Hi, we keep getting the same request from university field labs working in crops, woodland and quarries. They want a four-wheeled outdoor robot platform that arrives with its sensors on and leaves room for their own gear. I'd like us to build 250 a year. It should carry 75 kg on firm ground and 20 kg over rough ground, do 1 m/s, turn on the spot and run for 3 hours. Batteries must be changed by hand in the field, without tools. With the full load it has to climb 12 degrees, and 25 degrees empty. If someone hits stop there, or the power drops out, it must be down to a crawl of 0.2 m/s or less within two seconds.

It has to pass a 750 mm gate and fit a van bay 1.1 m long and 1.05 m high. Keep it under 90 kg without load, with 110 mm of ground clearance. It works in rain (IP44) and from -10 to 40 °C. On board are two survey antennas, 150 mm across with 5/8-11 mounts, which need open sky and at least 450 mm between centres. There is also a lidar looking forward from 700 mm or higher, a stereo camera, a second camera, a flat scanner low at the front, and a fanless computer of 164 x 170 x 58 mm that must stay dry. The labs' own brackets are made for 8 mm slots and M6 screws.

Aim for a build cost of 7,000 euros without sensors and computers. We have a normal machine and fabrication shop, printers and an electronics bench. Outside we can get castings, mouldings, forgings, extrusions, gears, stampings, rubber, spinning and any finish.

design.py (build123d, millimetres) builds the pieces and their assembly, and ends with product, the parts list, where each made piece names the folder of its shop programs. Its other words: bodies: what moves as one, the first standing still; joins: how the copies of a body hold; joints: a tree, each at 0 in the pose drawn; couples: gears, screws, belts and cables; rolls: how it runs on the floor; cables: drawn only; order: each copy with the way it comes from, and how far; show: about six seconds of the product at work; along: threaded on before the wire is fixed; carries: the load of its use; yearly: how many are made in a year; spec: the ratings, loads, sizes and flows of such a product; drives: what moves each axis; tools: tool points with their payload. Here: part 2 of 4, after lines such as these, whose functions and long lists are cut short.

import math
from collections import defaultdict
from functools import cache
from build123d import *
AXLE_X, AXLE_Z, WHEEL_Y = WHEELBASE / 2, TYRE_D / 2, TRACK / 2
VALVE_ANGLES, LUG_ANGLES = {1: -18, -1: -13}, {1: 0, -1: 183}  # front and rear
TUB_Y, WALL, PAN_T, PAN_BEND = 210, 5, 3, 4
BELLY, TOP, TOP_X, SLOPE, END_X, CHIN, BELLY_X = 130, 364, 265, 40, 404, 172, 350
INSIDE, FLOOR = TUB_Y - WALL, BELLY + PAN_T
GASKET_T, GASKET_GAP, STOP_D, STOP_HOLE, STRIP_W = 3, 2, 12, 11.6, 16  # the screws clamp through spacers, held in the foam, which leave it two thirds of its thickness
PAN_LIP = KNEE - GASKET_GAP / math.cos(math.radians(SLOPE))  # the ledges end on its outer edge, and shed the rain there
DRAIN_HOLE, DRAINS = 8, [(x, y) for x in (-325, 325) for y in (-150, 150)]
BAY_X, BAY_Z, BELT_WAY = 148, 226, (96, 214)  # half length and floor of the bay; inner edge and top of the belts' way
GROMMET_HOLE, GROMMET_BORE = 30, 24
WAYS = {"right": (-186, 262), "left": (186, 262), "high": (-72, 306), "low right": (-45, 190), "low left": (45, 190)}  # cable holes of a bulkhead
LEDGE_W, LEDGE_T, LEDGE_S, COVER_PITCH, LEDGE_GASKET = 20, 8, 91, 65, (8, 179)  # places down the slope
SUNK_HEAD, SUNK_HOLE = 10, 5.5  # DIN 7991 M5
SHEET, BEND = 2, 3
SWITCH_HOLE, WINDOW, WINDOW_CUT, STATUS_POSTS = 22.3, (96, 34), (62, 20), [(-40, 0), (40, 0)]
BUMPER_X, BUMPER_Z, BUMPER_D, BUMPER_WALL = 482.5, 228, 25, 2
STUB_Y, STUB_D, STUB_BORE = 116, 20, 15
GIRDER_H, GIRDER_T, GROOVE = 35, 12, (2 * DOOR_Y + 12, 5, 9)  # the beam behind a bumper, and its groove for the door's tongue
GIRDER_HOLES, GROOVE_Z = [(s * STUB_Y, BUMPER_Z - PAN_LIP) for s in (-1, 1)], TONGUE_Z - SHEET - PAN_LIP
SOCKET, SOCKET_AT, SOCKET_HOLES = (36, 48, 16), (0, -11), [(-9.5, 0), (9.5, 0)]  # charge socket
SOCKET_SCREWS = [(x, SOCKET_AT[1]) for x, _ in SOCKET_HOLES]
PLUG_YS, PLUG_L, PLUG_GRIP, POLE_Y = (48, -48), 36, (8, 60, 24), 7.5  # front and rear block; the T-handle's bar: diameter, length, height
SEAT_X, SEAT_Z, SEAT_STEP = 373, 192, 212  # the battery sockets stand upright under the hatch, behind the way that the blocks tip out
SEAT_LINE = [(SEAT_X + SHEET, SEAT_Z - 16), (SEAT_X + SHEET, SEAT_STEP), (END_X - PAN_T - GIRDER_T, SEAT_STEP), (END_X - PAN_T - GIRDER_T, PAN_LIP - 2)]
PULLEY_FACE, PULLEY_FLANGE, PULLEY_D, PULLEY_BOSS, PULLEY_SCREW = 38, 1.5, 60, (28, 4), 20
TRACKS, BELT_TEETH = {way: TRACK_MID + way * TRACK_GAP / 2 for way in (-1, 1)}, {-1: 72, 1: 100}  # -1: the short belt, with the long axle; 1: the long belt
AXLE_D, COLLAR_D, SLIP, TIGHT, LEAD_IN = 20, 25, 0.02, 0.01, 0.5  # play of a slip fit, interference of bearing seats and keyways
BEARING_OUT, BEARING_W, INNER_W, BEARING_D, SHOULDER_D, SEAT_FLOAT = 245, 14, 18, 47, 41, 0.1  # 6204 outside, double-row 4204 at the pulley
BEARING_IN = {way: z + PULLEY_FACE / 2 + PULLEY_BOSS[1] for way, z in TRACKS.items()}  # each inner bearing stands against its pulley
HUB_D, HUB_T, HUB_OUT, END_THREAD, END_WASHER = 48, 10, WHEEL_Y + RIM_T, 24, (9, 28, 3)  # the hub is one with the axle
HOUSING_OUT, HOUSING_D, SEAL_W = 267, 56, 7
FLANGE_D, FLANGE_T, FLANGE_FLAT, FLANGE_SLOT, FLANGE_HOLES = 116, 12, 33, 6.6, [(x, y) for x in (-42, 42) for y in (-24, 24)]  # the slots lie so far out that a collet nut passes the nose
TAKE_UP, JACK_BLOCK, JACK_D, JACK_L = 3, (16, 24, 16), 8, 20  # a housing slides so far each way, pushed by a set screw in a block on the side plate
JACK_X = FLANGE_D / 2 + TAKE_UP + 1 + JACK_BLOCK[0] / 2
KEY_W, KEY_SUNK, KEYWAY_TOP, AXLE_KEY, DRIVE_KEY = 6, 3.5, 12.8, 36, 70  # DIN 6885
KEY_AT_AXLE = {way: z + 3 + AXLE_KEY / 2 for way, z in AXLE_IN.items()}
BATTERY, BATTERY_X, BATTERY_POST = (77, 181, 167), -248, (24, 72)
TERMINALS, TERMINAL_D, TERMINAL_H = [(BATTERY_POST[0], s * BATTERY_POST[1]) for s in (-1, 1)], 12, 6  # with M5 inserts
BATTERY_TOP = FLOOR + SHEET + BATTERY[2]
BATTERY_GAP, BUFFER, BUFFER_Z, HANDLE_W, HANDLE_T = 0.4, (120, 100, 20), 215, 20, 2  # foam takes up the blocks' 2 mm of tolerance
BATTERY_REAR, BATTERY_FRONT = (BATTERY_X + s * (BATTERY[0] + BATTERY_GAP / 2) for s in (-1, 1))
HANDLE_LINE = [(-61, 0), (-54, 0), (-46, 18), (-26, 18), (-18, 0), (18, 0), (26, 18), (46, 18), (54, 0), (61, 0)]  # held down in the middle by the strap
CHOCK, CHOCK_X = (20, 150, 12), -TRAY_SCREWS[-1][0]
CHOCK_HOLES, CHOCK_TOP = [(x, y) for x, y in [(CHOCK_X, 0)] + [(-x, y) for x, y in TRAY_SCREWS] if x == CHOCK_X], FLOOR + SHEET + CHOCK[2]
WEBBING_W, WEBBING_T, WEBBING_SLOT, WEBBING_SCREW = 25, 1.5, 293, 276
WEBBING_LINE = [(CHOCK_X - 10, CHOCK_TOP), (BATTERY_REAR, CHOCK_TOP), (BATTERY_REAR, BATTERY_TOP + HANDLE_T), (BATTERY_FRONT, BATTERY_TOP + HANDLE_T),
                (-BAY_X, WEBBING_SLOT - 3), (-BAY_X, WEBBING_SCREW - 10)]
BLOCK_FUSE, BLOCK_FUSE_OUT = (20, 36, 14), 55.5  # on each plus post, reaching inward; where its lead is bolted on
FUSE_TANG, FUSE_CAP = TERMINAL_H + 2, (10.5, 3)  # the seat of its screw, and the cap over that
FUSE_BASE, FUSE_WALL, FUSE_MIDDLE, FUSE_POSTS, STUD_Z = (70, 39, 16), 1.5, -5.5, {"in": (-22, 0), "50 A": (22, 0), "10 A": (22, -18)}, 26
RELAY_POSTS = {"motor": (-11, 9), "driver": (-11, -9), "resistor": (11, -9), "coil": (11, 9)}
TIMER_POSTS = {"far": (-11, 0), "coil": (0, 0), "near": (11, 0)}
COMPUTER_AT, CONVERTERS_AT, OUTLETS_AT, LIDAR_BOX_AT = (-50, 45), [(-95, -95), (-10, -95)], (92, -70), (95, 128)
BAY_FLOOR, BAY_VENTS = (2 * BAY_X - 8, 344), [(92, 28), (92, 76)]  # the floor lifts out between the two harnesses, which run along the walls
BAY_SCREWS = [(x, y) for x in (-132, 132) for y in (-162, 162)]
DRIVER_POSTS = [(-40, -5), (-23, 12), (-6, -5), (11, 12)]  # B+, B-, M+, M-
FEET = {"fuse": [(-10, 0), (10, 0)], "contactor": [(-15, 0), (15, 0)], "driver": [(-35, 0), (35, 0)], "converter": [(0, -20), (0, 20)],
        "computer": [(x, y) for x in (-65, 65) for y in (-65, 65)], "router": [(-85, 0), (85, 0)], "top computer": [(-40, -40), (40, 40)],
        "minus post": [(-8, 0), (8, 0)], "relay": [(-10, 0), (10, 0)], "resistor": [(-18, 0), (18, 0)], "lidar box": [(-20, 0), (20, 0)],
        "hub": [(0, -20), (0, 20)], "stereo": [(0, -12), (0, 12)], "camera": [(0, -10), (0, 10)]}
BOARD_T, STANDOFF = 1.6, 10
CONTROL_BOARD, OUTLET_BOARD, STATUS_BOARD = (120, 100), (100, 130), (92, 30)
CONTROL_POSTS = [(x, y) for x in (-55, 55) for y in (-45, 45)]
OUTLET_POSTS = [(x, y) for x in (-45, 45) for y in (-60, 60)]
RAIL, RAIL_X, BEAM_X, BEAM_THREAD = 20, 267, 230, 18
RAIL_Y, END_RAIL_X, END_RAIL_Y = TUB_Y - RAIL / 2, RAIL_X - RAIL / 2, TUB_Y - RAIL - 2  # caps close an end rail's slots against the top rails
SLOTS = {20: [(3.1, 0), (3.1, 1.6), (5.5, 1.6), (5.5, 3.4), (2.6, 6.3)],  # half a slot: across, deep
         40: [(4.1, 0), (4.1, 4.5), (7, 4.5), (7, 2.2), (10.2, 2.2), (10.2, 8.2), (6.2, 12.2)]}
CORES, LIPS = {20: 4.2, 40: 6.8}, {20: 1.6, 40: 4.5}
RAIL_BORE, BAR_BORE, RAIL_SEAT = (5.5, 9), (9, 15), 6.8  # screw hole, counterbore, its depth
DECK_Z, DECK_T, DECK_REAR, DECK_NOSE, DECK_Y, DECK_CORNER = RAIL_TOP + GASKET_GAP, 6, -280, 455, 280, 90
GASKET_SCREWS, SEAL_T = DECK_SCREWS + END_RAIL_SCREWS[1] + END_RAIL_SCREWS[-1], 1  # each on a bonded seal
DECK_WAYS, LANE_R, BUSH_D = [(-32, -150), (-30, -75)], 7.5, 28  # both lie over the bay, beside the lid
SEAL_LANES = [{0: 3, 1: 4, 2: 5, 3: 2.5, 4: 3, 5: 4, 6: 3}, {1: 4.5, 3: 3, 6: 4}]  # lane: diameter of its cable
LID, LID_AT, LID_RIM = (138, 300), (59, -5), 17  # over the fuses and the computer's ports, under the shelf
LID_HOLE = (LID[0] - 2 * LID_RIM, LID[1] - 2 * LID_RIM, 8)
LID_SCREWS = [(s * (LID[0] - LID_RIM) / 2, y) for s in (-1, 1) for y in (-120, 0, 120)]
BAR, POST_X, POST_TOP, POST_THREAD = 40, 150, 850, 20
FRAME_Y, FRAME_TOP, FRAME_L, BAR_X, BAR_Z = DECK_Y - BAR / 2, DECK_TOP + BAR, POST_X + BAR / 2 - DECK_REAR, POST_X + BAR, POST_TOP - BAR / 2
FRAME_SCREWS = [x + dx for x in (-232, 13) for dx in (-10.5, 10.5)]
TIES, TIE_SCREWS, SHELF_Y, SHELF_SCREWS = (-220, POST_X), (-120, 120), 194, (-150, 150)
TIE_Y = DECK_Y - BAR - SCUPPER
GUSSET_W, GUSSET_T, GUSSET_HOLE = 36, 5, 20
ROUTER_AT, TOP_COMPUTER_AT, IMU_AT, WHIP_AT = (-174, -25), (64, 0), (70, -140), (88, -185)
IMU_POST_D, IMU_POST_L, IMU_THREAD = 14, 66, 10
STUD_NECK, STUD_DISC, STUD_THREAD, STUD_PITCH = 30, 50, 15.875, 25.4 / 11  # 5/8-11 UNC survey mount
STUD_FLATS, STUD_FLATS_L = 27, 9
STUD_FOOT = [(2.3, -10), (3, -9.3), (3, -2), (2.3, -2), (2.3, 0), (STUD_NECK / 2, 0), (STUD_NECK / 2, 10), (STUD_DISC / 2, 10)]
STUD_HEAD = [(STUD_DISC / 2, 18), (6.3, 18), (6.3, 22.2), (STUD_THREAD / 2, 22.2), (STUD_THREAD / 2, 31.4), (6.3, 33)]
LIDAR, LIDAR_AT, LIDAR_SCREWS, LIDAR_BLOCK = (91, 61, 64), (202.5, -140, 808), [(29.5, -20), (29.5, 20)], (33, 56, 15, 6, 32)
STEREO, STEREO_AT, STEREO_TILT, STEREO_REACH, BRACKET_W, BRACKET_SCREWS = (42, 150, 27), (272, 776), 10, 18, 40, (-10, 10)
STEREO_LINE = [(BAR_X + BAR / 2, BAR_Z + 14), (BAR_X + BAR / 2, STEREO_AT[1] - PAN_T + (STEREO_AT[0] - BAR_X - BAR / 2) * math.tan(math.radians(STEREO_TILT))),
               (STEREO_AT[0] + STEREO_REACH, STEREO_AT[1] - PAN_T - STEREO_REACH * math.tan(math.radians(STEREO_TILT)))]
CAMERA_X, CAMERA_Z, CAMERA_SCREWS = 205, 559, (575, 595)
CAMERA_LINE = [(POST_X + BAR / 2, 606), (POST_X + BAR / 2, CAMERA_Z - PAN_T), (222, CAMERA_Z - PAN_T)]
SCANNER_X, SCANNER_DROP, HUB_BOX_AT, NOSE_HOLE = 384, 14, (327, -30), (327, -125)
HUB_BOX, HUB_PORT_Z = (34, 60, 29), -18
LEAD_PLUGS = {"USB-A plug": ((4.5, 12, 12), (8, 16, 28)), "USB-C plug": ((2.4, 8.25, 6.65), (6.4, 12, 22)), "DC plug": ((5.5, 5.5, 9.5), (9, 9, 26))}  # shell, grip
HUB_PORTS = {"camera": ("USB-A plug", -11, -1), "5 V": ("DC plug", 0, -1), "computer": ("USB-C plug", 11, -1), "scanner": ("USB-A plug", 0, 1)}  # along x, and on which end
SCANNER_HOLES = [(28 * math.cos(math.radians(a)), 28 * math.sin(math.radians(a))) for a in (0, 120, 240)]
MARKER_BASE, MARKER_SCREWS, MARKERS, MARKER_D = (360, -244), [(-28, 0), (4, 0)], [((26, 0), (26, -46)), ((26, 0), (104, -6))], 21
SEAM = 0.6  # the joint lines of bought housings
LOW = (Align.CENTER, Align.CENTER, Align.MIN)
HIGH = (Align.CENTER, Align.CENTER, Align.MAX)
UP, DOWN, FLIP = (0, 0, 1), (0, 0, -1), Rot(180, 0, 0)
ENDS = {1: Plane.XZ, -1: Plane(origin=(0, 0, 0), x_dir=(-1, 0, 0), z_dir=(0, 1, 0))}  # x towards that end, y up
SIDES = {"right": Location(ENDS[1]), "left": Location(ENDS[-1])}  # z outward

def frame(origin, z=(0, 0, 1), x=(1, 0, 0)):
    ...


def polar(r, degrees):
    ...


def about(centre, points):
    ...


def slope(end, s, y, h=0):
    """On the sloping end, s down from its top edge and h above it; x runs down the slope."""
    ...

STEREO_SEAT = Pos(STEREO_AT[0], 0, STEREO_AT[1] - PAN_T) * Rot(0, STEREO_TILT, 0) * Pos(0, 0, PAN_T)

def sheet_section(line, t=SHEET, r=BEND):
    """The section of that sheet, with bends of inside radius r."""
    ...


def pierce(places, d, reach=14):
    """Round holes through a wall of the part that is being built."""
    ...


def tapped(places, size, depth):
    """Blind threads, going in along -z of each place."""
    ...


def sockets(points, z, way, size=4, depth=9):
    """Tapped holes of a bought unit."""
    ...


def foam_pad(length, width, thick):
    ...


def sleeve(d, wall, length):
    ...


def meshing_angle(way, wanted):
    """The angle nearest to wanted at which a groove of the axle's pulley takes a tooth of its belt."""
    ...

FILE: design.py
def make_socket_bracket():
    """Hangs a battery socket on the rear bumper beam, and stands it off so far that fingers pass all round its plug."""
    with BuildPart() as bracket:
        extrude(ENDS[-1] * sheet_section(SEAT_LINE), amount=SOCKET[0] / 2, both=True)
        pierce([Location((-SEAT_X, y, SEAT_Z), (0, 90, 0)) for y, _ in SOCKET_HOLES], 3.4)
        pierce([Location((-SEAT_LINE[-1][0], y, PAN_LIP + z), (0, 90, 0)) for y, z in SOCKET_SCREWS], 4.5)
    return bracket.part


def make_battery_chock():
    """Stops the blocks' feet, anchors their strap, and is the nut of the tray's rear screws."""
    with BuildPart() as chock:
        with Locations((BATTERY_REAR - CHOCK[0] / 2, 0, CHOCK_TOP)):
            Box(*CHOCK, align=HIGH)
        pierce([(x, y, CHOCK_TOP) for x, y in CHOCK_HOLES], 5, 3 * CHOCK[2])
    return chock.part


def make_battery_strap():
    """Screwed down at both ends, so nothing can unhook; its buckle faces the door. A 10 g knock pulls 280 N in it."""
    with BuildPart() as strap:
        extrude(Plane.XZ * sheet_section(WEBBING_LINE, WEBBING_T, 1), amount=WEBBING_W / 2, both=True)
        pierce([(CHOCK_X, 0, CHOCK_TOP), Location((-BAY_X, 0, WEBBING_SCREW), (0, 90, 0))], 5.5, 4)
        with Locations(frame((BATTERY_REAR - WEBBING_T, 0, BATTERY_TOP - 36), (-1, 0, 0), UP)):  # cam buckle
            Box(34, WEBBING_W + 7, 7, align=LOW)
            with Locations((4, 0, 7)):
                Box(18, WEBBING_W, 6, mode=Mode.SUBTRACT)
    return strap.part


def make_battery_buffer():
    return foam_pad(*BUFFER)


def make_bay_floor():
    with BuildPart() as floor:
        with BuildSketch():
            RectangleRounded(*BAY_FLOOR, 6)
            with Locations((-BAY_FLOOR[0] / 2, 0)):  # passes the battery strap's screw
                RectangleRounded(10, WEBBING_W + 9, 3, mode=Mode.SUBTRACT)
            with Locations(*BAY_SCREWS):
                Circle(2.75, mode=Mode.SUBTRACT)
            with Locations(*about(LIDAR_BOX_AT, FEET["lidar box"]), *about(COMPUTER_AT, FEET["computer"]), *[p for at in CONVERTERS_AT for p in about(at, FEET["converter"])]):
                Circle(2.25, mode=Mode.SUBTRACT)
            with Locations(*about(OUTLETS_AT, OUTLET_POSTS)):
                Circle(2.1, mode=Mode.SUBTRACT)
            with Locations(*BAY_VENTS), GridLocations(12, 0, 6, 1):  # the motors' warm air rises to the walls and the deck
                SlotOverall(44, 6, rotation=90, mode=Mode.SUBTRACT)
        extrude(amount=SHEET)
    return floor.part


def board(size, posts):
    with BuildPart() as card:
        with BuildSketch():
            Rectangle(*size)
            with Locations(*posts):
                Circle(1.6, mode=Mode.SUBTRACT)
        extrude(amount=BOARD_T)
    return card.part


def make_control_board():
    return board(CONTROL_BOARD, CONTROL_POSTS)


def make_outlet_board():
    return board(OUTLET_BOARD, OUTLET_POSTS)


def make_status_board():
    return board(STATUS_BOARD, STATUS_POSTS)


def make_battery():
    with BuildPart() as block:
        Box(*BATTERY, align=LOW)
        fillet(block.edges(), 2.5)
        with Locations(*[(x, y, BATTERY[2]) for x, y in TERMINALS]):
            Cylinder(TERMINAL_D / 2, TERMINAL_H, align=LOW)
        sockets(TERMINALS, BATTERY[2] + TERMINAL_H, -1, 5)
    return block.part


def make_battery_handle():
    with BuildPart() as handle:
        extrude(Plane.YZ * sheet_section(about((0, BATTERY[2]), HANDLE_LINE), HANDLE_T, 2), amount=HANDLE_W / 2, both=True)
    return handle.part


def make_terminal_boot():
    with BuildPart() as boot:
        Cylinder(8.5, 12, align=LOW)
        fillet(boot.edges().sort_by(Axis.Z)[-1], 2)
        Cylinder(TERMINAL_D / 2 - 0.1, 10, align=LOW, mode=Mode.SUBTRACT)
        Box(10, 8, 10, align=(Align.MIN, Align.CENTER, Align.MIN), mode=Mode.SUBTRACT)  # the lead's way, inward
    return boot.part


def make_terminal_fuse():
    """Screwed on the plus post: no length of a block's leads is unfused."""
    width, length, high = BLOCK_FUSE
    with BuildPart() as holder:
        with Locations((0, (width - length) / 2, 0)):
            Box(*BLOCK_FUSE, align=LOW)
        fillet(holder.edges().filter_by(Axis.Z), 3)
        Cylinder(TERMINAL_D / 2 + 0.1, TERMINAL_H, align=LOW, mode=Mode.SUBTRACT)
        with Locations((0, 0, high)):
            CounterBoreHole(2.75, FUSE_CAP[0] / 2, high - FUSE_TANG)
        with Locations((0, BLOCK_FUSE_OUT - BATTERY_POST[1], high / 2)):  # the lead swings on its stud, inward or rearward
            Box(width, 7, 7, align=(Align.MIN, Align.CENTER, Align.CENTER), mode=Mode.SUBTRACT)
            Box(7, width, 7, align=(Align.CENTER, Align.MAX, Align.CENTER), mode=Mode.SUBTRACT)
    return holder.part


def make_terminal_fuse_cap():
    with BuildPart() as cap:
        Cylinder(FUSE_CAP[0] / 2 + 0.05, FUSE_CAP[1], align=HIGH)
        chamfer(cap.edges().sort_by(Axis.Z)[0], LEAD_IN)
    return cap.part


def power_socket():
    width, tall, deep = SOCKET
    with BuildPart() as socket:
        Box(*SOCKET, align=HIGH)
        fillet(socket.edges().filter_by(Axis.Y), 2)
        with Locations(*[(s * POLE_Y, tall / 2, -deep / 2) for s in (-1, 1)]):
            Box(12, 30, 11, mode=Mode.SUBTRACT)
        pierce(SOCKET_HOLES, 3.6, 3 * deep)
    return socket.part


def make_charge_socket():
    return power_socket()


def make_battery_socket():
    return power_socket()


def make_battery_plug():
    """On the leads of a block, drawn as it sits in its socket."""
    (width, tall, deep), (bar, span, lift) = SOCKET, PLUG_GRIP
    with BuildPart() as plug:
        with Locations((0, (tall + PLUG_L) / 2, -deep / 2)):
            Box(width, PLUG_L, deep)
        fillet(plug.edges().filter_by(Axis.Y), 2)
        with Locations(*[(s * POLE_Y, tall / 2, -deep / 2) for s in (-1, 1)]):
            Box(12, 28, 11.04)  # gripped by the socket's sprung contacts
        with Locations((0, tall / 2 + PLUG_L, -deep / 2)):  # T-handle, between the two leads
            Box(bar, lift, bar - 2, align=(Align.CENTER, Align.MIN, Align.CENTER))
            with Locations(Location((0, lift, 0), (0, 90, 0))):
                Cylinder(bar / 2, span)
    return plug.part


def make_main_fuse():
    length, width, high = FUSE_BASE
    with BuildPart() as holder:
        with Locations((0, FUSE_MIDDLE, 0)):
            Box(*FUSE_BASE, align=LOW)
            Box(length - 2 * FUSE_WALL + 0.1, width - 2 * FUSE_WALL + 0.1, high + 4, align=LOW)  # the step that grips the cover
        with Locations((0, 0, high), (0, FUSE_POSTS["10 A"][1], high)):
            Box(22, 10, 9, align=LOW)
        with Locations(*[(x, y, high) for x, y in FUSE_POSTS.values()]):
            Cylinder(4, 16, align=LOW)
        sockets(FEET["fuse"], 0, 1)
    return holder.part


def make_main_fuse_cover():
    """Shuts in all three studs; each lead leaves by a notch."""
    (length, width, high), tall, wall = FUSE_BASE, 20, FUSE_WALL
    with BuildPart() as cap:
        with Locations((0, FUSE_MIDDLE, high)):
            Box(length, width, tall, align=LOW)
            fillet(cap.edges().group_by(Axis.Z)[-1], 2)
            Box(length - 2 * wall, width - 2 * wall, tall - wall, align=LOW, mode=Mode.SUBTRACT)
        with Locations(*[(math.copysign(length / 2, x), y, high) for x, y in FUSE_POSTS.values()], (FUSE_POSTS["50 A"][0], FUSE_MIDDLE + width / 2, high)):
            Box(7, 7, STUD_Z + 3.5 - high, align=LOW, mode=Mode.SUBTRACT)
    return cap.part


def make_minus_post():
    with BuildPart() as post:
        Box(28, 22, 14, align=LOW)
        fillet(post.edges().filter_by(Axis.Z), 4)
        with Locations((0, 0, 14)):
            Cylinder(4, 18, align=LOW)
        sockets(FEET["minus post"], 0, 1)
    return post.part


def make_brake_relay():
    with BuildPart() as relay:
        Box(36, 32, 28, align=LOW)
        fillet(relay.edges().filter_by(Axis.Z), 2)
        with Locations(*[(x, y, 28) for x, y in RELAY_POSTS.values()]):  # blades in their shrouds
            Box(9, 6, 8, align=LOW)
        sockets(FEET["relay"], 0, 1)
    return relay.part


def make_shorting_relay():
    with BuildPart() as relay:
        Box(36, 24, 28, align=LOW)
        fillet(relay.edges().filter_by(Axis.Z), 2)
        with Locations(*[(x, y, 28) for x, y in TIMER_POSTS.values()]):  # blades in their shrouds
            Box(6, 9, 8, align=LOW)
        sockets(FEET["relay"], 0, 1)
    return relay.part


def make_brake_resistor():
    with BuildPart() as resistor:
        Box(50, 20, 16, align=LOW)
        with Locations((0, 0, 16)):  # cooling ribs
            with GridLocations(0, 5, 1, 3):
                Box(50, 2, 5, mode=Mode.SUBTRACT)
        with Locations(Location((0, 0, 9), (0, 90, 0))):
            Cylinder(2.5, 60)
        sockets(FEET["resistor"], 0, 1)
    return resistor.part


def make_lidar_interface():
    """Takes the lidar's one cable, and parts it into 12 V and Ethernet."""
    with BuildPart() as box:
        Box(60, 44, 22, align=LOW)
        fillet(box.edges().filter_by(Axis.Z), 4)
        with Locations((0, 0, 22)):
            with GridLocations(18, 0, 3, 1):
                Cylinder(6, 6, align=LOW)
        sockets(FEET["lidar box"], 0, 1)
    return box.part


def make_contactor():
    with BuildPart() as contactor:
        Box(50, 44, 36, align=LOW)
        fillet(contactor.edges().filter_by(Axis.Z), 6)
        with Locations(Location((0, 0, 26), (0, 90, 0))):
            Cylinder(4, 66)
        with Locations((-10, 0, 36)):  # coil terminals
            Box(8, 14, 10, align=LOW)
        sockets(FEET["contactor"], 0, 1)
    return contactor.part


def make_motor_driver():
    with BuildPart() as driver:
        Box(100, 56, 22, align=LOW)
        with Locations((0, 0, 13)):  # cooling ribs
            with GridLocations(8, 56, 11, 2):
                Box(4, 8, 18, mode=Mode.SUBTRACT)
        with Locations(*[(x, y, 22) for x, y in DRIVER_POSTS]):
            Cylinder(4, 10, align=LOW)
        with Locations((38, 0, 22)):  # signal socket
            Box(7, 14, 7, align=LOW)
        sockets(FEET["driver"], 0, 1)
    return driver.part


def make_converter():
    with BuildPart() as converter:
        Box(74, 56, 30, align=LOW)
        with Locations((0, 0, 30)):
            with GridLocations(0, 7, 1, 7):
                Box(74, 3.5, 14, mode=Mode.SUBTRACT)
        with Locations((30, 0, 20)):  # socket
            Box(12, 22, 14, align=LOW)
        sockets(FEET["converter"], 0, 1)
    return converter.part


COMPUTER_PORTS = [(85, -70 + 15.5 * k, 42) for k in range(10)]


def make_computer():
    with BuildPart() as computer:
        with Locations((0, 0, 6)):
            Box(164, 170, 52, align=LOW)
        with Locations((0, 0, 58)):
            with GridLocations(0, 12, 1, 13):
                Box(164, 6, 10, mode=Mode.SUBTRACT)
        with Locations(*FEET["computer"]):  # rubber mounts
            Cylinder(9, 6, align=LOW)
        with Locations(*COMPUTER_PORTS):
            Box(4, 11, 9, align=(Align.MAX, Align.CENTER, Align.CENTER))
        sockets(FEET["computer"], 0, 1)
    return computer.part


# ================================================================ rear panel switches, for 22 mm holes in a 2 mm panel
def make_stop_body():
    with BuildPart() as body:
        Cylinder(14.75, 11, align=LOW)
        fillet(body.edges().group_by(Axis.Z)[-1], 1.2)
        Cylinder(11, 13, align=HIGH)
        with Locations((0, 0, 11)):
            Cylinder(9.17, 12, mode=Mode.SUBTRACT)
    return body.part


def make_stop_head():
    with BuildPart() as head:
        with Locations((0, 0, 20)):
            Cylinder(15, 19, align=LOW)
        fillet(head.edges().group_by(Axis.Z)[-1], 9.5)
        fillet(head.edges().group_by(Axis.Z)[0], 1.5)
        with Locations((0, 0, 10.2)):
            Cylinder(9.02, 12, align=LOW)
    return head.part


def make_ring_nut():
    with BuildPart() as nut:
        Cylinder(14.4, 5, align=HIGH)
        with PolarLocations(14.6, 12):
            Cylinder(1.3, 5, align=HIGH, mode=Mode.SUBTRACT)
        Hole(11)
    return nut.part


def contact_block(top, blocks):
    with BuildPart() as contacts:
        with Locations((0, 0, top)):
            Box(29.5, 29.5, 6, align=HIGH)
        with Locations((0, 0, top - 6)):
            with GridLocations(10, 0, blocks, 1):
                Box(9.7, 38, 47 + top - 6, align=HIGH)
        with Locations((0, 0, -47)):  # terminal screws
            with GridLocations(10, 28, blocks, 2):
                Cylinder(3.2, 2, mode=Mode.SUBTRACT)
    return contacts.part


def make_stop_contacts():
    return contact_block(-13, 2)


def make_key_contacts():
    return contact_block(-16, 1)


def make_key_body():
    with BuildPart() as body:
        Cylinder(15, 9, align=LOW)
        chamfer(body.edges().group_by(Axis.Z)[-1], 1.5)
        Cylinder(11, 16, align=HIGH)
        with Locations((0, 11.5, 0)):
            Box(3, 2.4, 1.6, align=HIGH)
        with Locations((0, 0, 2)):
            Cylinder(9.65, 7, align=LOW, mode=Mode.SUBTRACT)
    return body.part


def make_key_lock():
    with BuildPart() as lock:
        with Locations((0, 0, 2)):
            Cylinder(9.5, 8.5, align=LOW)
            Box(2, 8, 24, align=LOW)
        with BuildSketch(Plane.YZ):
            with Locations((0, 32)):
                RectangleRounded(24, 20, 7)
            with Locations((0, 37)):
                Circle(2.5, mode=Mode.SUBTRACT)
        extrude(amount=1, both=True)
    return lock.part


def make_power_body():
    with BuildPart() as body:
        Cylinder(12.5, 2.2, align=LOW)
        chamfer(body.edges().sort_by(Axis.Z)[-1], 0.8)
        Cylinder(11, 16, align=HIGH)
        Cylinder(10, 30, align=HIGH)
        with Locations((0, -5.5, -30), (0, 0, -30), (0, 5.5, -30)):
            Box(2.8, 0.5, 7, align=HIGH)
        with Locations((0, 0, -3.4)):
            Cylinder(8.6, 9, align=LOW, mode=Mode.SUBTRACT)
    return body.part


def make_power_button():
    with BuildPart() as button:
        with Locations((0, 0, -0.3)):
            Cylinder(8.5, 2.8, align=LOW)
    return button.part


def make_wing_screw():
    with BuildPart() as knob:
        with BuildSketch():  # oval foot
            with Locations((-2, 0)):
                SlotOverall(36, 28)
        extrude(amount=7)
        fillet(knob.edges().group_by(Axis.Z)[-1], 2.5)
        Cylinder(9, 22, align=LOW)
        fillet(knob.edges().group_by(Axis.Z)[-1], 4)
        with BuildSketch(Plane.XZ) as wing:
            Polygon((0, 6), (9, 6), (28, 12), (28, 18), (0, 20), align=None)
            fillet(wing.vertices().group_by(Axis.X)[-1], 2.5)
        extrude(amount=3.5, both=True)
        Cylinder(3, 12, align=HIGH)
    return knob.part


# ================================================================ rails, deck and portal
@cache
def slotted(size):
    """Section of slotted profile: 20 mm with 6 mm slots, 40 mm with 8 mm slots."""
    half = [(w, size / 2 - deep) for w, deep in SLOTS[size]]
    with BuildSketch() as section:
        RectangleRounded(size, size, size * 0.075)
        with PolarLocations(0, 4):
            Polygon(*half[::-1], *[(-w, h) for w, h in half], align=None, mode=Mode.SUBTRACT)
        Circle(CORES[size] / 2, mode=Mode.SUBTRACT)
        if size == BAR:
            with GridLocations(30.2, 30.2, 2, 2):
                RectangleRounded(6, 6, 1.2, mode=Mode.SUBTRACT)
    return section.sketch


def profile(size, length, thread=0, depth=0):
    section = slotted(size)
    with BuildPart() as bar:
        extrude(section, amount=length)
        if thread:
            with Locations((0, 0, depth / 2), (0, 0, length - depth / 2)):
                Cylinder(thread / 2, depth, mode=Mode.SUBTRACT)
    return bar.part


def make_cross_beam():
    return profile(RAIL, 2 * INSIDE, 5, BEAM_THREAD)


def make_top_rail():
    bar = profile(RAIL, 2 * RAIL_X)
    with BuildPart() as rail:
        add(bar)
        with Locations(*[frame((0, RAIL / 2, RAIL_X + s * BEAM_X), (0, 1, 0)) for s in (-1, 1)]):
            CounterBoreHole(RAIL_BORE[0] / 2, RAIL_BORE[1] / 2, RAIL_SEAT)
    return rail.part


def make_end_rail():
    return profile(RAIL, 2 * END_RAIL_Y)


def make_frame_rail():
    bar = profile(BAR, FRAME_L)
    with BuildPart() as rail:
        add(bar)
        with Locations(frame((0, -BAR / 2, POST_X - DECK_REAR), (0, -1, 0))):
            CounterBoreHole(BAR_BORE[0] / 2, BAR_BORE[1] / 2, SLOTS[BAR][-1][1])
    return rail.part


def make_frame_tie():
    return profile(BAR, 2 * TIE_Y)


def make_post():
    return profile(BAR, POST_TOP - FRAME_TOP, 8, POST_THREAD)


def make_cross_bar():
    return profile(BAR, 2 * DECK_Y)

def make_deck():
    half = [(DECK_REAR, -DECK_Y), (DECK_NOSE - DECK_CORNER, -DECK_Y), (DECK_NOSE, DECK_CORNER - DECK_Y)]
    holes = {
        6.6: [(x, s * FRAME_Y) for x in FRAME_SCREWS for s in (-1, 1)] + [(x, y) for x in TIES for y in TIE_SCREWS],
        5.5: GASKET_SCREWS,
        4.5: about((SCANNER_X, 0), SCANNER_HOLES) + about(HUB_BOX_AT, FEET["hub"]) + about(MARKER_BASE, MARKER_SCREWS),
        5: about(LID_AT, LID_SCREWS), GROMMET_HOLE: DECK_WAYS, BUSH_D: [NOSE_HOLE]}
    with BuildPart() as deck:
        with BuildSketch() as flat:
            Polygon(*half, *[(x, -y) for x, y in half[::-1]], align=None)
            fillet(flat.vertices(), 3)
            with Locations(LID_AT):
                RectangleRounded(*LID_HOLE, mode=Mode.SUBTRACT)
            for d, spots in holes.items():
                with Locations(*spots):
                    Circle(d / 2, mode=Mode.SUBTRACT)
        extrude(amount=DECK_T)
    return deck.part


def make_deck_gasket():
    """One closed frame on the two top rails and the two end rails."""
    with BuildPart() as gasket:
        with BuildSketch():
            RectangleRounded(2 * RAIL_X, 2 * TUB_Y, 2)
            RectangleRounded(2 * (RAIL_X - RAIL), 2 * (TUB_Y - RAIL), 4, mode=Mode.SUBTRACT)
            with Locations(*GASKET_SCREWS):
                Circle(STOP_HOLE / 2, mode=Mode.SUBTRACT)
        extrude(amount=GASKET_T)
    return gasket.part


def make_service_lid():
    with BuildPart() as lid:
        with BuildSketch():
            RectangleRounded(*LID, 8)
            with Locations(*LID_SCREWS):
                Circle(2.75, mode=Mode.SUBTRACT)
        extrude(amount=SHEET)
    return lid.part


def make_lid_gasket():
    with BuildPart() as gasket:
        with BuildSketch():
            RectangleRounded(*LID, 8)
            RectangleRounded(*LID_HOLE, mode=Mode.SUBTRACT)
            with Locations(*LID_SCREWS):
                Circle(STOP_HOLE / 2, mode=Mode.SUBTRACT)
        extrude(amount=GASKET_T)
    return gasket.part


def make_equipment_shelf():
    holes = {6.6: [(x, y) for x in TIES for y in SHELF_SCREWS] + [WHIP_AT], GROMMET_HOLE: DECK_WAYS[1:],
             4.5: about(ROUTER_AT, FEET["router"]) + about(TOP_COMPUTER_AT, FEET["top computer"]) + [IMU_AT]}
    with BuildPart() as shelf:
        with BuildSketch():
            with Locations((DECK_REAR + FRAME_L / 2, 0)):
                RectangleRounded(FRAME_L, 2 * SHELF_Y, 6)
            for d, spots in holes.items():
                with Locations(*spots):
                    Circle(d / 2, mode=Mode.SUBTRACT)
        extrude(amount=SHEET)
    return shelf.part


def make_gusset():
    with BuildPart() as gusset:
        with BuildSketch(Plane.XZ):
            Polygon((0, 0), (BAR, 0), (BAR, GUSSET_T), (GUSSET_T, BAR), (0, BAR), align=None)
        extrude(amount=GUSSET_W / 2, both=True)
        with Locations((GUSSET_T, 0, GUSSET_T)):
            Box(BAR, GUSSET_W - 6, BAR, align=(Align.MIN, Align.CENTER, Align.MIN), mode=Mode.SUBTRACT)
        pierce([(GUSSET_HOLE, 0, 0), Location((0, 0, GUSSET_HOLE), (0, 90, 0))], 6.6)
    return gusset.part


def make_end_cap(size):
    with BuildPart() as cap:
        with BuildSketch():
            RectangleRounded(size, size, size * 0.075)
        extrude(amount=1 + size / 20)
        chamfer(cap.edges().group_by(Axis.Z)[-1], 0.8)
        Cylinder(CORES[size] / 2 + 0.04, size / 4, align=HIGH)
    return cap.part


def make_antenna_stud():
    with BuildPart() as stud:
        with BuildSketch(Plane.XZ):
            Polygon((0, STUD_FOOT[0][1]), *STUD_FOOT, *STUD_HEAD, (0, STUD_HEAD[-1][1]), align=None)
        revolve(axis=Axis.Z)
        with GridLocations(0, STUD_FLATS + 10, 1, 2):  # spanner flats
            Box(STUD_NECK, 10, STUD_FLATS_L, align=LOW, mode=Mode.SUBTRACT)
    return stud.part


def make_antenna_base():
    with BuildPart() as base:
        with BuildSketch(Plane.XZ):
            with BuildLine():
                Spline((20, 0), (25, 11), (48, 24), (74, 36))
                Polyline((74, 36), (75, 40), (0, 40), (0, 18), (STUD_THREAD / 2, 18), (STUD_THREAD / 2, 0), (20, 0))
            make_face()
        revolve(axis=Axis.Z)
        with Locations((45, 0, 18)):  # seat of the socket
            Cylinder(6, 12, align=LOW)
    return base.part


def make_antenna_dome():
    with BuildPart() as dome:
        with BuildSketch(Plane.XZ):
            with BuildLine():
                Spline((75.5, 40), (73, 47), (45, 57), (0, 62), tangents=((0, 1), (-1, 0)))
                Polyline((0, 62), (0, 40), (75.5, 40))
            make_face()
        revolve(axis=Axis.Z)
    return dome.part


def make_antenna_plug():
    with BuildPart() as plug:
        with Locations((45, 0, 18)):
            Cylinder(7.5, 15, align=HIGH)
            chamfer(plug.edges().filter_by(GeomType.CIRCLE), 1.5)
            with Locations((0, 0, -3)), PolarLocations(7.5, 24):  # knurl
                Box(0.8, 0.8, 9, align=HIGH, mode=Mode.SUBTRACT)
            Cylinder(5, 19, align=HIGH)
            Cylinder(3, 36, align=HIGH)
            with Locations((0, 0, -29)):  # crimp sleeve
                Cylinder(3.6, 7, align=HIGH)
    return plug.part


def seam(part, plane):
    """The joint line where a plane crosses the housing that is being built."""
    rim = section(part, section_by=plane, mode=Mode.PRIVATE).faces().sort_by(SortBy.AREA)[-1].outer_wire()
    extrude(Face(rim.offset_2d(1), [rim.offset_2d(-SEAM)]), amount=SEAM / 2, dir=plane.z_dir, both=True, mode=Mode.SUBTRACT)


def make_patch_antenna():
    with BuildPart() as patch:
        with BuildSketch():
            with Locations((-4.5, 0)):
                RectangleRounded(38, 38, 6)
        extrude(amount=16)
        fillet(patch.edges().group_by(Axis.Z)[-1], 4)
        seam(patch.part, Plane.XY.offset(3))
        Cylinder(4, 14, align=HIGH)
    return patch.part


def make_lidar():
    length, width, height = LIDAR
    with BuildPart() as lidar:
        Box(*LIDAR, align=HIGH)
        fillet(lidar.edges().filter_by(Axis.Z), 2)
        seam(lidar.part, Plane.YZ.offset(length / 2 - 3))
        with Locations(*[(-4, s * width / 2, -9 - 4.6 * k) for s in (-1, 1) for k in range(11)]):  # fins
            Box(length - 12, 6, 2, mode=Mode.SUBTRACT)
        pierce([Location((length / 2 - 6, s * width / 2, z), (90, 0, 0)) for s in (-1, 1) for z in (-8, 8 - height)], 3.5, 3)
        with Locations(Location((length / 2, 0, -height / 2), (0, 90, 0))):  # window
            Cylinder(24, 1, mode=Mode.SUBTRACT)
        sockets(LIDAR_SCREWS, 0, -1)
    return lidar.part


def make_lidar_window():
    with BuildPart() as glass:
        with Locations(Location((LIDAR[0] / 2 - 0.5, 0, -LIDAR[2] / 2), (0, 90, 0))):
            Cylinder(24, 1.5, align=LOW)
    return glass.part


def make_lidar_bracket():
    length, width, thick, back, tall = LIDAR_BLOCK
    x = BAR_X + BAR / 2 - LIDAR_AT[0]
    with BuildPart() as bracket:
        with BuildSketch(Plane.XZ):
            Polygon((x, 0), (x + length, 0), (x + length, thick), (x + back, thick), (x + back, tall), (x, tall), align=None)
        extrude(amount=width / 2, both=True)
        pierce(LIDAR_SCREWS, 4.5, 3 * thick)
        pierce([Location((x, y, BAR_Z - LIDAR_AT[2]), (0, 90, 0)) for y in BRACKET_SCREWS], 6.6)
    return bracket.part


def make_stereo_bracket():
    with BuildPart() as bracket:
        extrude(Plane.XZ * sheet_section(STEREO_LINE, PAN_T, PAN_BEND), amount=BRACKET_W / 2, both=True)
        pierce([Location((BAR_X + BAR / 2, y, BAR_Z), (0, 90, 0)) for y in BRACKET_SCREWS], 6.6)
        pierce([STEREO_SEAT * Pos(*p) for p in FEET["stereo"]], 4.5)
    return bracket.part


def make_stereo_camera():
    depth, width, height = STEREO
    with BuildPart() as camera:
        with BuildSketch(Plane.YZ.offset(-depth / 2)):
            with Locations((0, height / 2)):
                RectangleRounded(width, height, 8)
        extrude(amount=depth)
        seam(camera.part, Plane.YZ.offset(depth / 2 - 4))
        with Locations(*[Location((depth / 2, y, height / 2), (0, 90, 0)) for y in (-55, 55)]):  # lenses
            Cylinder(9, 3, mode=Mode.SUBTRACT)
            Cylinder(5, 3, align=HIGH)
        sockets(FEET["stereo"], 0, 1)
    return camera.part


def make_camera_bracket():
    with BuildPart() as bracket:
        extrude(Plane.XZ * sheet_section(CAMERA_LINE, PAN_T, PAN_BEND), amount=BRACKET_W / 2, both=True)
        pierce([Location((POST_X + BAR / 2, 0, z), (0, 90, 0)) for z in CAMERA_SCREWS], 6.6)
        pierce([(CAMERA_X + x, y, CAMERA_Z) for x, y in FEET["camera"]], 4.5)
    return bracket.part


def make_mast_camera():
    with BuildPart() as camera:
        Box(56, 60, 50, align=LOW)
        fillet(camera.edges(), 3)
        seam(camera.part, Plane.YZ.offset(20))
        with Locations(*[(x, -16, 50) for x in (-20, 0, 13)]):  # buttons
            Cylinder(5, 3, align=LOW)
        with Locations(Location((28, 0, 25), (0, 90, 0))):  # lens
            Cylinder(18, 3, align=LOW)
            Cylinder(14, 8, mode=Mode.SUBTRACT)
        pierce([Location((x, -30, z), (90, 0, 0)) for x, z in ((-4, 42), (-4, 33), (2, 27), (-4, 19), (10, 21))], 3, 3)
        sockets(FEET["camera"], 0, 1)
    return camera.part


def make_planar_scanner():
    with BuildPart() as scanner:
        Cylinder(36, 37, align=HIGH)
        chamfer(scanner.edges().sort_by(Axis.Z)[-1], 3)
        fillet(scanner.edges().sort_by(Axis.Z)[0], 1.5)
        with Locations((36, 0, -26)):  # beam slot
            Box(8, 34, 8, mode=Mode.SUBTRACT)
        sockets(SCANNER_HOLES, 0, -1)
    return scanner.part


def hub_port(port):
    """On the hub's end face, with z outward."""
    _, x, end = HUB_PORTS[port]
    return frame((x, end * HUB_BOX[1] / 2, HUB_PORT_Z), (0, end, 0))


def plug_outline(wide, high):
    return Circle(wide / 2, mode=Mode.PRIVATE) if wide == high else RectangleRounded(wide, high, wide / 5, mode=Mode.PRIVATE)


def make_sensor_hub():
    """Its sockets lie in its two ends, with a hand's room before each."""
    with BuildPart() as hub:
        Box(*HUB_BOX, align=HIGH)
        fillet(hub.edges().filter_by(Axis.Z), 3)
        for port, (kind, _, _) in HUB_PORTS.items():
            wide, high, deep = LEAD_PLUGS[kind][0]
            with BuildSketch(Plane(hub_port(port))):
                add(plug_outline(wide - SLIP, high - SLIP))
            extrude(amount=-deep, mode=Mode.SUBTRACT)
        sockets(FEET["hub"], 0, -1)
    return hub.part


def make_lead_plug(kind):
    """Moulded on its lead."""
    with BuildPart() as plug:
        for way, (wide, high, length) in zip((-1, 1), LEAD_PLUGS[kind]):
            with BuildSketch():
                add(plug_outline(wide, high))
            extrude(amount=way * length)
        chamfer(plug.edges().group_by(Axis.Z)[-1], 1)
    return plug.part


def make_router():
    with BuildPart() as router:
        Box(205, 150, 28, align=LOW)
        fillet(router.edges().filter_by(Axis.Z), 12)
        fillet(router.edges().group_by(Axis.Z)[-1], 3)
        seam(router.part, Plane.XY.offset(22))
        sockets(FEET["router"], 0, 1)
    return router.part


def make_blade_antenna():
    with BuildPart() as blade:
        for z, long, thick in ((0, 26, 10), (18, 26, 9), (144, 17, 5)):
            with BuildSketch(Plane.XY.offset(z)):
                RectangleRounded(long, thick, 2)
        loft(ruled=True)
        with Locations((0, -5, 90), (0, 5, 90)):
            Box(5, 5, 96, mode=Mode.SUBTRACT)
        with Locations(Location((10, 0, 8), (0, 90, 0))):  # hinge
            Cylinder(4, 3.5, align=LOW)
    return blade.part


def make_stub_antenna():
    with BuildPart() as stub:
        with BuildSketch():
            Circle(4.5)
        with BuildSketch(Plane.XY.offset(37)):
            with Locations((9, 0)):
                Circle(3)
        loft()
    return stub.part


def make_top_computer():
    with BuildPart() as computer:
        Box(105, 105, 65, align=LOW)
        fillet(computer.edges().filter_by(Axis.Z), 4)
        with Locations((0, 0, 65)):
            with GridLocations(0, 8, 1, 10):
                Box(85, 4, 8, mode=Mode.SUBTRACT)
        sockets(FEET["top computer"], 0, 1)
    return computer.part


def make_sensor_post():
    with BuildPart() as post:
        Cylinder(IMU_POST_D / 2, IMU_POST_L, align=LOW)
        chamfer(post.edges().filter_by(GeomType.CIRCLE), 0.5)
        tapped([Rot(180, 0, 0), Pos(0, 0, IMU_POST_L)], 4, IMU_THREAD)
    return post.part


def make_inertial_unit():
    with BuildPart() as unit:
        with Locations((-4, 0, 0)):
            Box(58, 36, 2, align=LOW)
        with Locations((16, 0, 2)):
            Box(18, 30, 7, align=LOW)
        with Locations((-26, 0, 0)):
            Box(8, 20, 4, align=HIGH)
        Hole(2.25)
    return unit.part


def make_rod_antenna():
    with BuildPart() as rod:
        for z, lean, r in ((0, 0, 6.5), (20, 2, 6.5), (45, 8, 6), (158, 31, 2.5)):
            with BuildSketch(Plane.XY.offset(z)):
                with Locations((lean, 0)):
                    Circle(r)
        loft(ruled=True)
        Cylinder(3, 10, align=HIGH)
    return rod.part


def marker_places():
    """Each ball on its stem, with z along the stem."""
    return [frame((*tip, 2), Vector(tip) - Vector(root), (0, 0, 1)) for root, tip in MARKERS]


def make_marker_holder():
    with BuildPart() as holder:
        with BuildSketch():
            SlotOverall(72, 14)
            with Locations(*MARKER_SCREWS):
                Circle(2.25, mode=Mode.SUBTRACT)
        extrude(amount=4.5)
        for (root, tip), place in zip(MARKERS, marker_places()):
            with Locations(place):
                Cylinder(1.9, math.dist(root, tip), align=HIGH)
    return holder.part


def make_marker_ball():
    with BuildPart() as ball:
        Sphere(MARKER_D / 2)
        Cylinder(1.95, MARKER_D, align=HIGH, mode=Mode.SUBTRACT)
    return ball.part


def make_strap():
    """Hook-and-loop strap round a post and the cables on its inner face, with its buckle outside."""
    h = BAR / 2
    with BuildPart() as strap:
        with BuildSketch():
            with Locations((0, 3.5)):
                RectangleRounded(BAR + 3, BAR + 10, 4.5)
                RectangleRounded(BAR, BAR + 7, 3, mode=Mode.SUBTRACT)
        extrude(amount=12.5, both=True)
        with BuildSketch(Plane.XZ.offset(h + 1)):
            with Locations((-4, 0)):
                RectangleRounded(16, 33, 4)
                SlotOverall(22, 3, rotation=90, mode=Mode.SUBTRACT)
        extrude(amount=3)
    return strap.part


HOOK_PATH = [(0, 0, 0), (-12, 0, 0), (-62, 0, 6), (-62, 18, 6), (-62, 18, 18)]


def make_hook():
    with BuildPart() as hook:
        with BuildLine() as path:
            FilletPolyline(*HOOK_PATH, radius=4)
        with BuildSketch(Plane.YZ):
            Circle(2.5)
        sweep(path=path.wire())
        with Locations(Rot(0, 90, 0)):
            Cylinder(7, 2, align=HIGH)
            Cylinder(3, 10, align=LOW)
    return hook.part


POUCH_ROWS = [(-147, 5, -6, 27, 24), (-138, 6, -7, 35, 32), (-116, 7, -11, 38, 35), (-90, 1, -16, 33, 32), (-66, -2, -20, 29, 28), (-46, 0, -22, 22, 21), (-26, 1, -12, 11, 10)]  # z, x, y, half widths


def make_pouch():
    """Neoprene sensor cover, hung by its cord at the origin."""
    with BuildPart() as pouch:
        for wall, mode in ((0, Mode.ADD), (3, Mode.SUBTRACT)):
            for k, (z, x, y, a, b) in enumerate(POUCH_ROWS):
                with BuildSketch(Plane.XY.offset(z + wall * (k == 0) + wall / 3 * (k == len(POUCH_ROWS) - 1))):
                    with Locations((x, y)):
                        Ellipse(a - wall, b - wall)
            loft(mode=mode)
        split(bisect_by=Plane(origin=(0, -50, -108), x_dir=(1, 0, 0), z_dir=(0, -76, 42)), keep=Keep.BOTTOM)
        with BuildSketch(Plane.XZ):  # the seam's notch
            Polygon((-5, -24), (2, -43), (7, -24), align=None)
        extrude(amount=20, both=True, mode=Mode.SUBTRACT)
        with BuildSketch(Plane.XZ.offset(3)):  # cord
            with BuildLine():
                FilletPolyline((-8, -36), (-3.2, 3.5), (3.2, 3.5), (10, -36), radius=3.3)
            trace(line_width=2)
        extrude(amount=3)
    return pouch.part


# ================================================================ standard parts
CAP_HEADS = {3: (5.5, 3, 2.5), 4: (7, 4, 3), 5: (8.5, 5, 4), 6: (10, 6, 5), 8: (13, 8, 6)}  # ISO 4762: diameter, height, key
BUTTON_HEADS = {3: (5.7, 1.65, 2), 4: (7.6, 2.2, 2.5), 5: (9.5, 2.75, 3), 6: (10.5, 3.3, 4)}  # ISO 7380


def make_screw(size, length, heads):
    d, high, key = heads[size]
    with BuildPart() as screw:
        with BuildSketch(Plane.XZ):
            with BuildLine():
                Polyline((key * 0.6, high), (0, high), (0, -length), (size / 2 - 0.4, -length), (size / 2, 0.4 - length), (size / 2, 0), (d / 2, 0), (d / 2, high * 0.15))
                if heads is CAP_HEADS:
                    Polyline((d / 2, high * 0.15), (d / 2, high * 0.9), (d / 2 - high * 0.1, high), (key * 0.6, high))
                else:
                    RadiusArc((d / 2, high * 0.15), (key * 0.6, high), -0.6 * d)
            make_face()
        revolve(axis=Axis.Z)
        with BuildSketch(Plane.XY.offset(high)):
            RegularPolygon(key / 2, 6, major_radius=False)
        extrude(amount=-0.55 * high, mode=Mode.SUBTRACT)
    return screw.part


def make_sunk_screw(size, length):
    r = SUNK_HEAD / 2
    with BuildPart() as screw:
        with BuildSketch(Plane.XZ):
            Polygon((0, 0.3), (r, 0.3), (r, 0), (size / 2, size / 2 - r), (size / 2, 0.7 - length), (size / 2 - 0.4, 0.3 - length), (0, 0.3 - length), align=None)
        revolve(axis=Axis.Z)
        with BuildSketch(Plane.XY.offset(0.3)):
            RegularPolygon(1.5, 6, major_radius=False)
        extrude(amount=-0.4 * size, mode=Mode.SUBTRACT)
    return screw.part


def make_set_screw(size, length):
    with BuildPart() as screw:
        Cylinder(size / 2, length, align=HIGH)
        chamfer(screw.edges().sort_by(Axis.Z)[0], 0.6)
        with BuildSketch():
            RegularPolygon(size / 4, 6, major_radius=False)
        extrude(amount=-0.7 * size, mode=Mode.SUBTRACT)
    return screw.part


def make_nut(size, flats_across, high, collar=0):
    with BuildPart() as nut:
        with BuildSketch():
            RegularPolygon(flats_across / 2, 6, major_radius=False)
        extrude(amount=high)
        Cylinder(0.46 * flats_across, high + collar, align=LOW)
        Hole(size / 2)
    return nut.part


def make_washer(bore, d, thick):
    return sleeve(d, (d - bore) / 2, thick)


def make_clinch_nut(size, shank, d, high):
    with BuildPart() as nut:
        Cylinder(d / 2, high, align=LOW)
        Cylinder(shank / 2, 0.9, align=HIGH)
        Hole(size / 2)
    return nut.part


def make_hammer_nut(size, long, wide, thick, bevel, rib):
    with BuildPart() as nut:
        with BuildSketch(Plane.YZ):
            Polygon((-long / 2, 0), (-long / 2, bevel - thick), (bevel - long / 2, -thick), (long / 2 - bevel, -thick), (long / 2, bevel - thick), (long / 2, 0), align=None)
        extrude(amount=wide / 2, both=True)
        Box(wide, wide, rib, align=LOW)
        Hole(size / 2)
    return nut.part


def bearing_ring(d, wall, wide, seat):
    with BuildPart() as ring:
        add(sleeve(d, wall, wide))
        chamfer(ring.edges().filter_by(GeomType.CIRCLE).group_by(SortBy.RADIUS)[seat], 0.3 if wide < 10 else 0.6)
    return ring.part


def make_inner_ring(bore, d, wide):
    return bearing_ring(bore + 0.32 * (d - bore), 0.16 * (d - bore), wide, 0)


def make_outer_ring(bore, d, wide):
    return bearing_ring(d, 0.34 * (d - bore) - 0.2, wide, -1)


def make_shaft_seal():
    r, rim = COLLAR_D / 2, BEARING_D / 2
    with BuildPart() as seal:
        with BuildSketch(Plane.XZ):
            Polygon((rim - 0.5, 0), (rim, 0.7), (rim, SEAL_W - 0.7), (rim - 0.5, SEAL_W), (rim - 2, SEAL_W), (rim - 2, 2),
                    (14.6, 2), (15, 6), (14.1, 6.6), (r, 5), (13.9, 2), (r, 0.7), (r, 0.3), (14, 0), align=None)
        revolve(axis=Axis.Z)
    return seal.part


def make_key(length):
    with BuildPart() as key:
        with BuildSketch():
            SlotOverall(length, KEY_W)
        extrude(amount=KEY_W)
    return key.part


def make_grommet(panel):
    r, bore = GROMMET_HOLE / 2, GROMMET_BORE
    with BuildPart() as grommet:
        with BuildSketch(Plane.XZ):
            Polygon((bore / 2, -2), (r + 0.8, -2), (r + 1.8, 0), (r, 0), (r, panel), (r + 1.8, panel), (r + 0.8, panel + 2), (bore / 2, panel + 2), align=None)
        revolve(axis=Axis.Z)
    return grommet.part


def lane_offset(k):
    return polar(LANE_R * (k > 0), 60 * k)


def make_cable_seal(hole):
    """A grommet that is closed, but for a tight hole for each cable."""
    with BuildPart() as seal:
        add(make_grommet(DECK_T))
        with Locations((0, 0, DECK_T + 2)):
            Cylinder(GROMMET_BORE / 2, 3, align=HIGH)
        for k, d in SEAL_LANES[hole].items():
            pierce([(*lane_offset(k), DECK_T)], d)
    return seal.part


def make_cable_bush():
    with BuildPart() as bush:
        Cylinder(BUSH_D / 2 + 0.04, DECK_T - 0.5, align=HIGH)
        Cylinder(BUSH_D / 2 + 1.5, 1.5, align=LOW)
        Hole(BUSH_D / 2 - 1.5)
    return bush.part


# ================================================================ where each copy goes, and in which order
PLACES, BODIES, JOINS, ORDER, JOINTS, COUPLES = defaultdict(list), defaultdict(list), [], [], [], []


def way_of(place, local=UP):
    return (place * Pos(local)).position - place.position


def copy_at(piece, place, body=None):
    PLACES[piece].append(place)
    name = f"{piece}-{len(PLACES[piece])}"
    if body:
        BODIES[body].append(name)
    return name


def step(steps, names, way=None, travel=0, **how):
    steps.append({"put": list(names), **({"from": [round(v, 4) for v in Vector(way).normalized()], "travel": travel} if way else {}), **how})
    return names


def put(steps, piece, places, way=None, travel=0, body=None, join=None, **how):
    """Copies of a piece in one step; join: (the copy that they are joined to, how)."""
    names = step(steps, [copy_at(piece, p, body) for p in places], way, travel, **how)
    JOINS.extend([name, *join] for name in names if join)
    return names[0] if len(names) == 1 else names


def fit(steps, piece, places, travel=0, body=None, join=None, way=1):
    """Fasteners, each of which comes along its own axis."""
    # Screws without a lock nut are set with medium threadlocker, but for the door's two
    length = int(piece.rpartition("x")[2]) if "screw M" in piece else 0
    return put(steps, piece, places, way_of(places[0]) * way, travel or length + 6, body, join)


def aside(steps, name, built, way=None, travel=0, **how):
    steps.append({"group": name, "steps": built})
    step(steps, ["@" + name], way, travel, **how)


def bearing(steps, size, place, way, travel, inner, outer, seat=None):
    """Both rings of a ball bearing; inner, outer: their bodies; seat: what the outer ring is pressed into."""
    rings = step(steps, [copy_at(f"Bearing {size} inner ring", place, inner), copy_at(f"Bearing {size} outer ring", place, outer)], way, travel)
    if seat:
        JOINS.append([rings[1], seat, "press"])
    return rings[0]


def hinge(name, place):
    JOINTS.append({"name": name, "type": "hinge", "on": "frame", "moves": name, "at": list(place.position), "axis": [0, 1, 0]})


def from_below(steps, piece, at, z, feet, t=SHEET):
    """A unit that stands on a sheet whose top is at z, and is screwed from underneath."""
    name = put(steps, piece, [Pos(*at, z)], UP, 20)
    fit(steps, "Button screw M4x10", [Pos(x, y, z - t) * FLIP for x, y in about(at, FEET[feet])])
    return name


def on_standoffs(steps, piece, sheet, far_face, posts, turn=Location()):
    """A board on clinch standoffs; far_face: the sheet's other side, with z towards the board."""
    fit(steps, "Clinch standoff M3", [far_face * Pos(*p) for p in posts], 14, join=(sheet, "press"), way=-1)
    put(steps, piece, [far_face * Pos(0, 0, STANDOFF) * turn], way_of(far_face), 20)
    fit(steps, "Button screw M3x6", [far_face * Pos(*p, STANDOFF + BOARD_T) for p in posts])


def slot_nuts(steps, size, faces, way, travel):
    """Nuts slid into a profile's slots; faces: points on its outside, z outward and x along the slot."""
    put(steps, "Slot nut M5" if size == RAIL else "Slot nut M6", [f * Pos(0, 0, -LIPS[size]) for f in faces], way, travel)


def beam_place(end):
    return frame((end * (END_X - PAN_T), 0, PAN_LIP), (end, 0, 0), (0, end, 0))


def build_tub():
    """TIG-welded, with all outer seams closed."""
    pan, plates = put(ORDER, "Belly pan", [Location()]), []
    for name, side in SIDES.items():
        wall = []
        plates.append(put(wall, "Side plate", [side * Pos(0, 0, INSIDE)], join=(pan, "weld")))
        fit(wall, "Clinch nut M6", [side * Pos(end * AXLE_X + x, AXLE_Z + y, INSIDE) * FLIP for end in ENDS for x, y in FLANGE_HOLES], join=(plates[-1], "press"))
        put(wall, "Tension block", [side * Pos(end * (AXLE_X - JACK_X), AXLE_Z, TUB_Y) for end in ENDS], way_of(side), 15, join=(plates[-1], "weld"))
        aside(ORDER, f"{name} side", wall, way_of(side), 30)
    walls = {end: put(ORDER, "Bulkhead", [frame((end * (BAY_X + PAN_T / 2) - PAN_T / 2, 0, 0), (1, 0, 0), (0, 1, 0))], UP, 250, join=(pan, "weld")) for end in ENDS}
    beams = [put(ORDER, "Bumper beam", [beam_place(end)], UP, 60, join=(pan, "weld")) for end in ENDS]
    JOINS.extend([across, plate, "weld"] for across in (*walls.values(), *beams) for plate in plates)
    for end, beam in zip(ENDS, beams):
        for s, plate in zip((-1, 1), plates):
            place = slope(end, LEDGE_S, s * (INSIDE - LEDGE_W / 2), -GASKET_GAP)
            JOINS.append([put(ORDER, "Cover ledge", [place], way_of(place), 20, join=(plate, "weld")), beam, "weld"])
    put(ORDER, "Drain valve", [Pos(x, y, BELLY) for x, y in DRAINS], DOWN, 15, join=(pan, "snap"))
    fit(ORDER, "Clinch nut M5", [frame((-BAY_X - PAN_T, 0, WEBBING_SCREW), (-1, 0, 0), UP)], join=(walls[-1], "press"))
    for end, used in ((1, ("right", "left", "low right", "low left")), (-1, ("right", "left", "high"))):
        put(ORDER, "Bulkhead grommet", [frame((end * (BAY_X + PAN_T / 2) - PAN_T / 2, *WAYS[k]), (1, 0, 0), (0, 1, 0)) for k in used], (end, 0, 0), 15, join=(walls[end], "snap"))
        fit(ORDER, "Bumper pin", [frame((end * END_X, s * STUB_Y, BUMPER_Z), (end, 0, 0), UP) for s in (-1, 1)], 20)
        seats = [beam_place(end) * Pos(*p, -GIRDER_T) * FLIP for p in GIRDER_HOLES]
        fit(ORDER, "Washer M8", seats)
        fit(ORDER, "Cap screw M8x25", [p * Pos(0, 0, 1.6) for p in seats])
    put(ORDER, "Charge socket", [beam_place(-1) * Pos(*SOCKET_AT, -GIRDER_T)], (1, 0, 0), 20)
    fit(ORDER, "Button screw M3x25", [beam_place(-1) * Pos(*p, -GIRDER_T - SOCKET[2]) * FLIP for p in SOCKET_SCREWS])


def corner_name(side, way):
    return f"{'front' if (way > 0) == (side == 'right') else 'rear'} {side} wheel"


def axle_frame(side, way):
    """On the axle, in the robot's middle plane; x points to the key."""
    return SIDES[side] * Pos(way * AXLE_X, AXLE_Z) * Rot(0, 0, meshing_angle(way, VALVE_ANGLES[way] + 45))


def key_place(shaft, z):
    return shaft * frame((AXLE_D / 2 - KEY_SUNK, 0, z), (1, 0, 0), UP)


def build_axle(side, way):
    """The unit goes in at the slack end of its slot, where the belt hangs 5 mm loose and is led on from above, the trays being out.
    The two set screws of a side are driven in by turns, so that the belts' pulls on the gearbox cancel, until a plucked span shows 1900 N.
    Then the flange is screwed tight; all five screws are worked from outside."""
    body, still, shaft, out, unit = corner_name(side, way), SIDES[side] * Pos(way * AXLE_X, AXLE_Z), axle_frame(side, way), way_of(SIDES[side]), []
    names, inward = [f"Long {name.lower()}" if way < 0 else name for name in ("Bearing housing", "Bearing spacer", "Axle")], way_of(still, (-way, 0, 0))
    hinge(body, still * Pos(0, 0, WHEEL_Y))
    case = put(unit, names[0], [still])
    rings = [bearing(unit, 6204, still * Pos(0, 0, BEARING_OUT), out, 35, body, None, case)]
    put(unit, "Shaft seal", [still * Pos(0, 0, HOUSING_OUT) * FLIP], out, 15, join=(case, "press"))
    put(unit, names[1], [still * Pos(0, 0, BEARING_IN[way] + INNER_W)], -out, 110, body)
    rings.append(bearing(unit, 4204, still * Pos(0, 0, BEARING_IN[way]), -out, 30, body, None, case))
    stub = put(unit, names[2], [shaft], out, 170, body)
    JOINS.extend([ring, stub, "press"] for ring in rings)
    put(unit, f"Key 6x6x{AXLE_KEY}", [key_place(shaft, KEY_AT_AXLE[way])], way_of(shaft, (1, 0, 0)), 10, body, (stub, "press"))
    wheel, end = put(unit, "Axle pulley", [shaft * Pos(0, 0, TRACKS[way])], -out, 50, body), shaft * Pos(0, 0, TRACKS[way] - PULLEY_FACE / 2) * FLIP
    fit(unit, "End washer", [end], body=body)
    fit(unit, "Cap screw M8x25", [end * Pos(0, 0, END_WASHER[2])], body=body)
    aside(ORDER, body + " axle", unit, path=[list(inward * TAKE_UP), list(out * 125)])
    fit(ORDER, f"Set screw M{JACK_D}x{JACK_L}", [still * frame((-way * (FLANGE_D / 2 + JACK_L), 0, TUB_Y + JACK_BLOCK[2] / 2), (-way, 0, 0), UP)])
    seats = [still * Pos(x, y, TUB_Y + FLANGE_T) for x, y in FLANGE_HOLES]
    fit(ORDER, "Washer M6", seats)
    fit(ORDER, "Cap screw M6x25", [p * Pos(0, 0, 1.6) for p in seats])
    return wheel
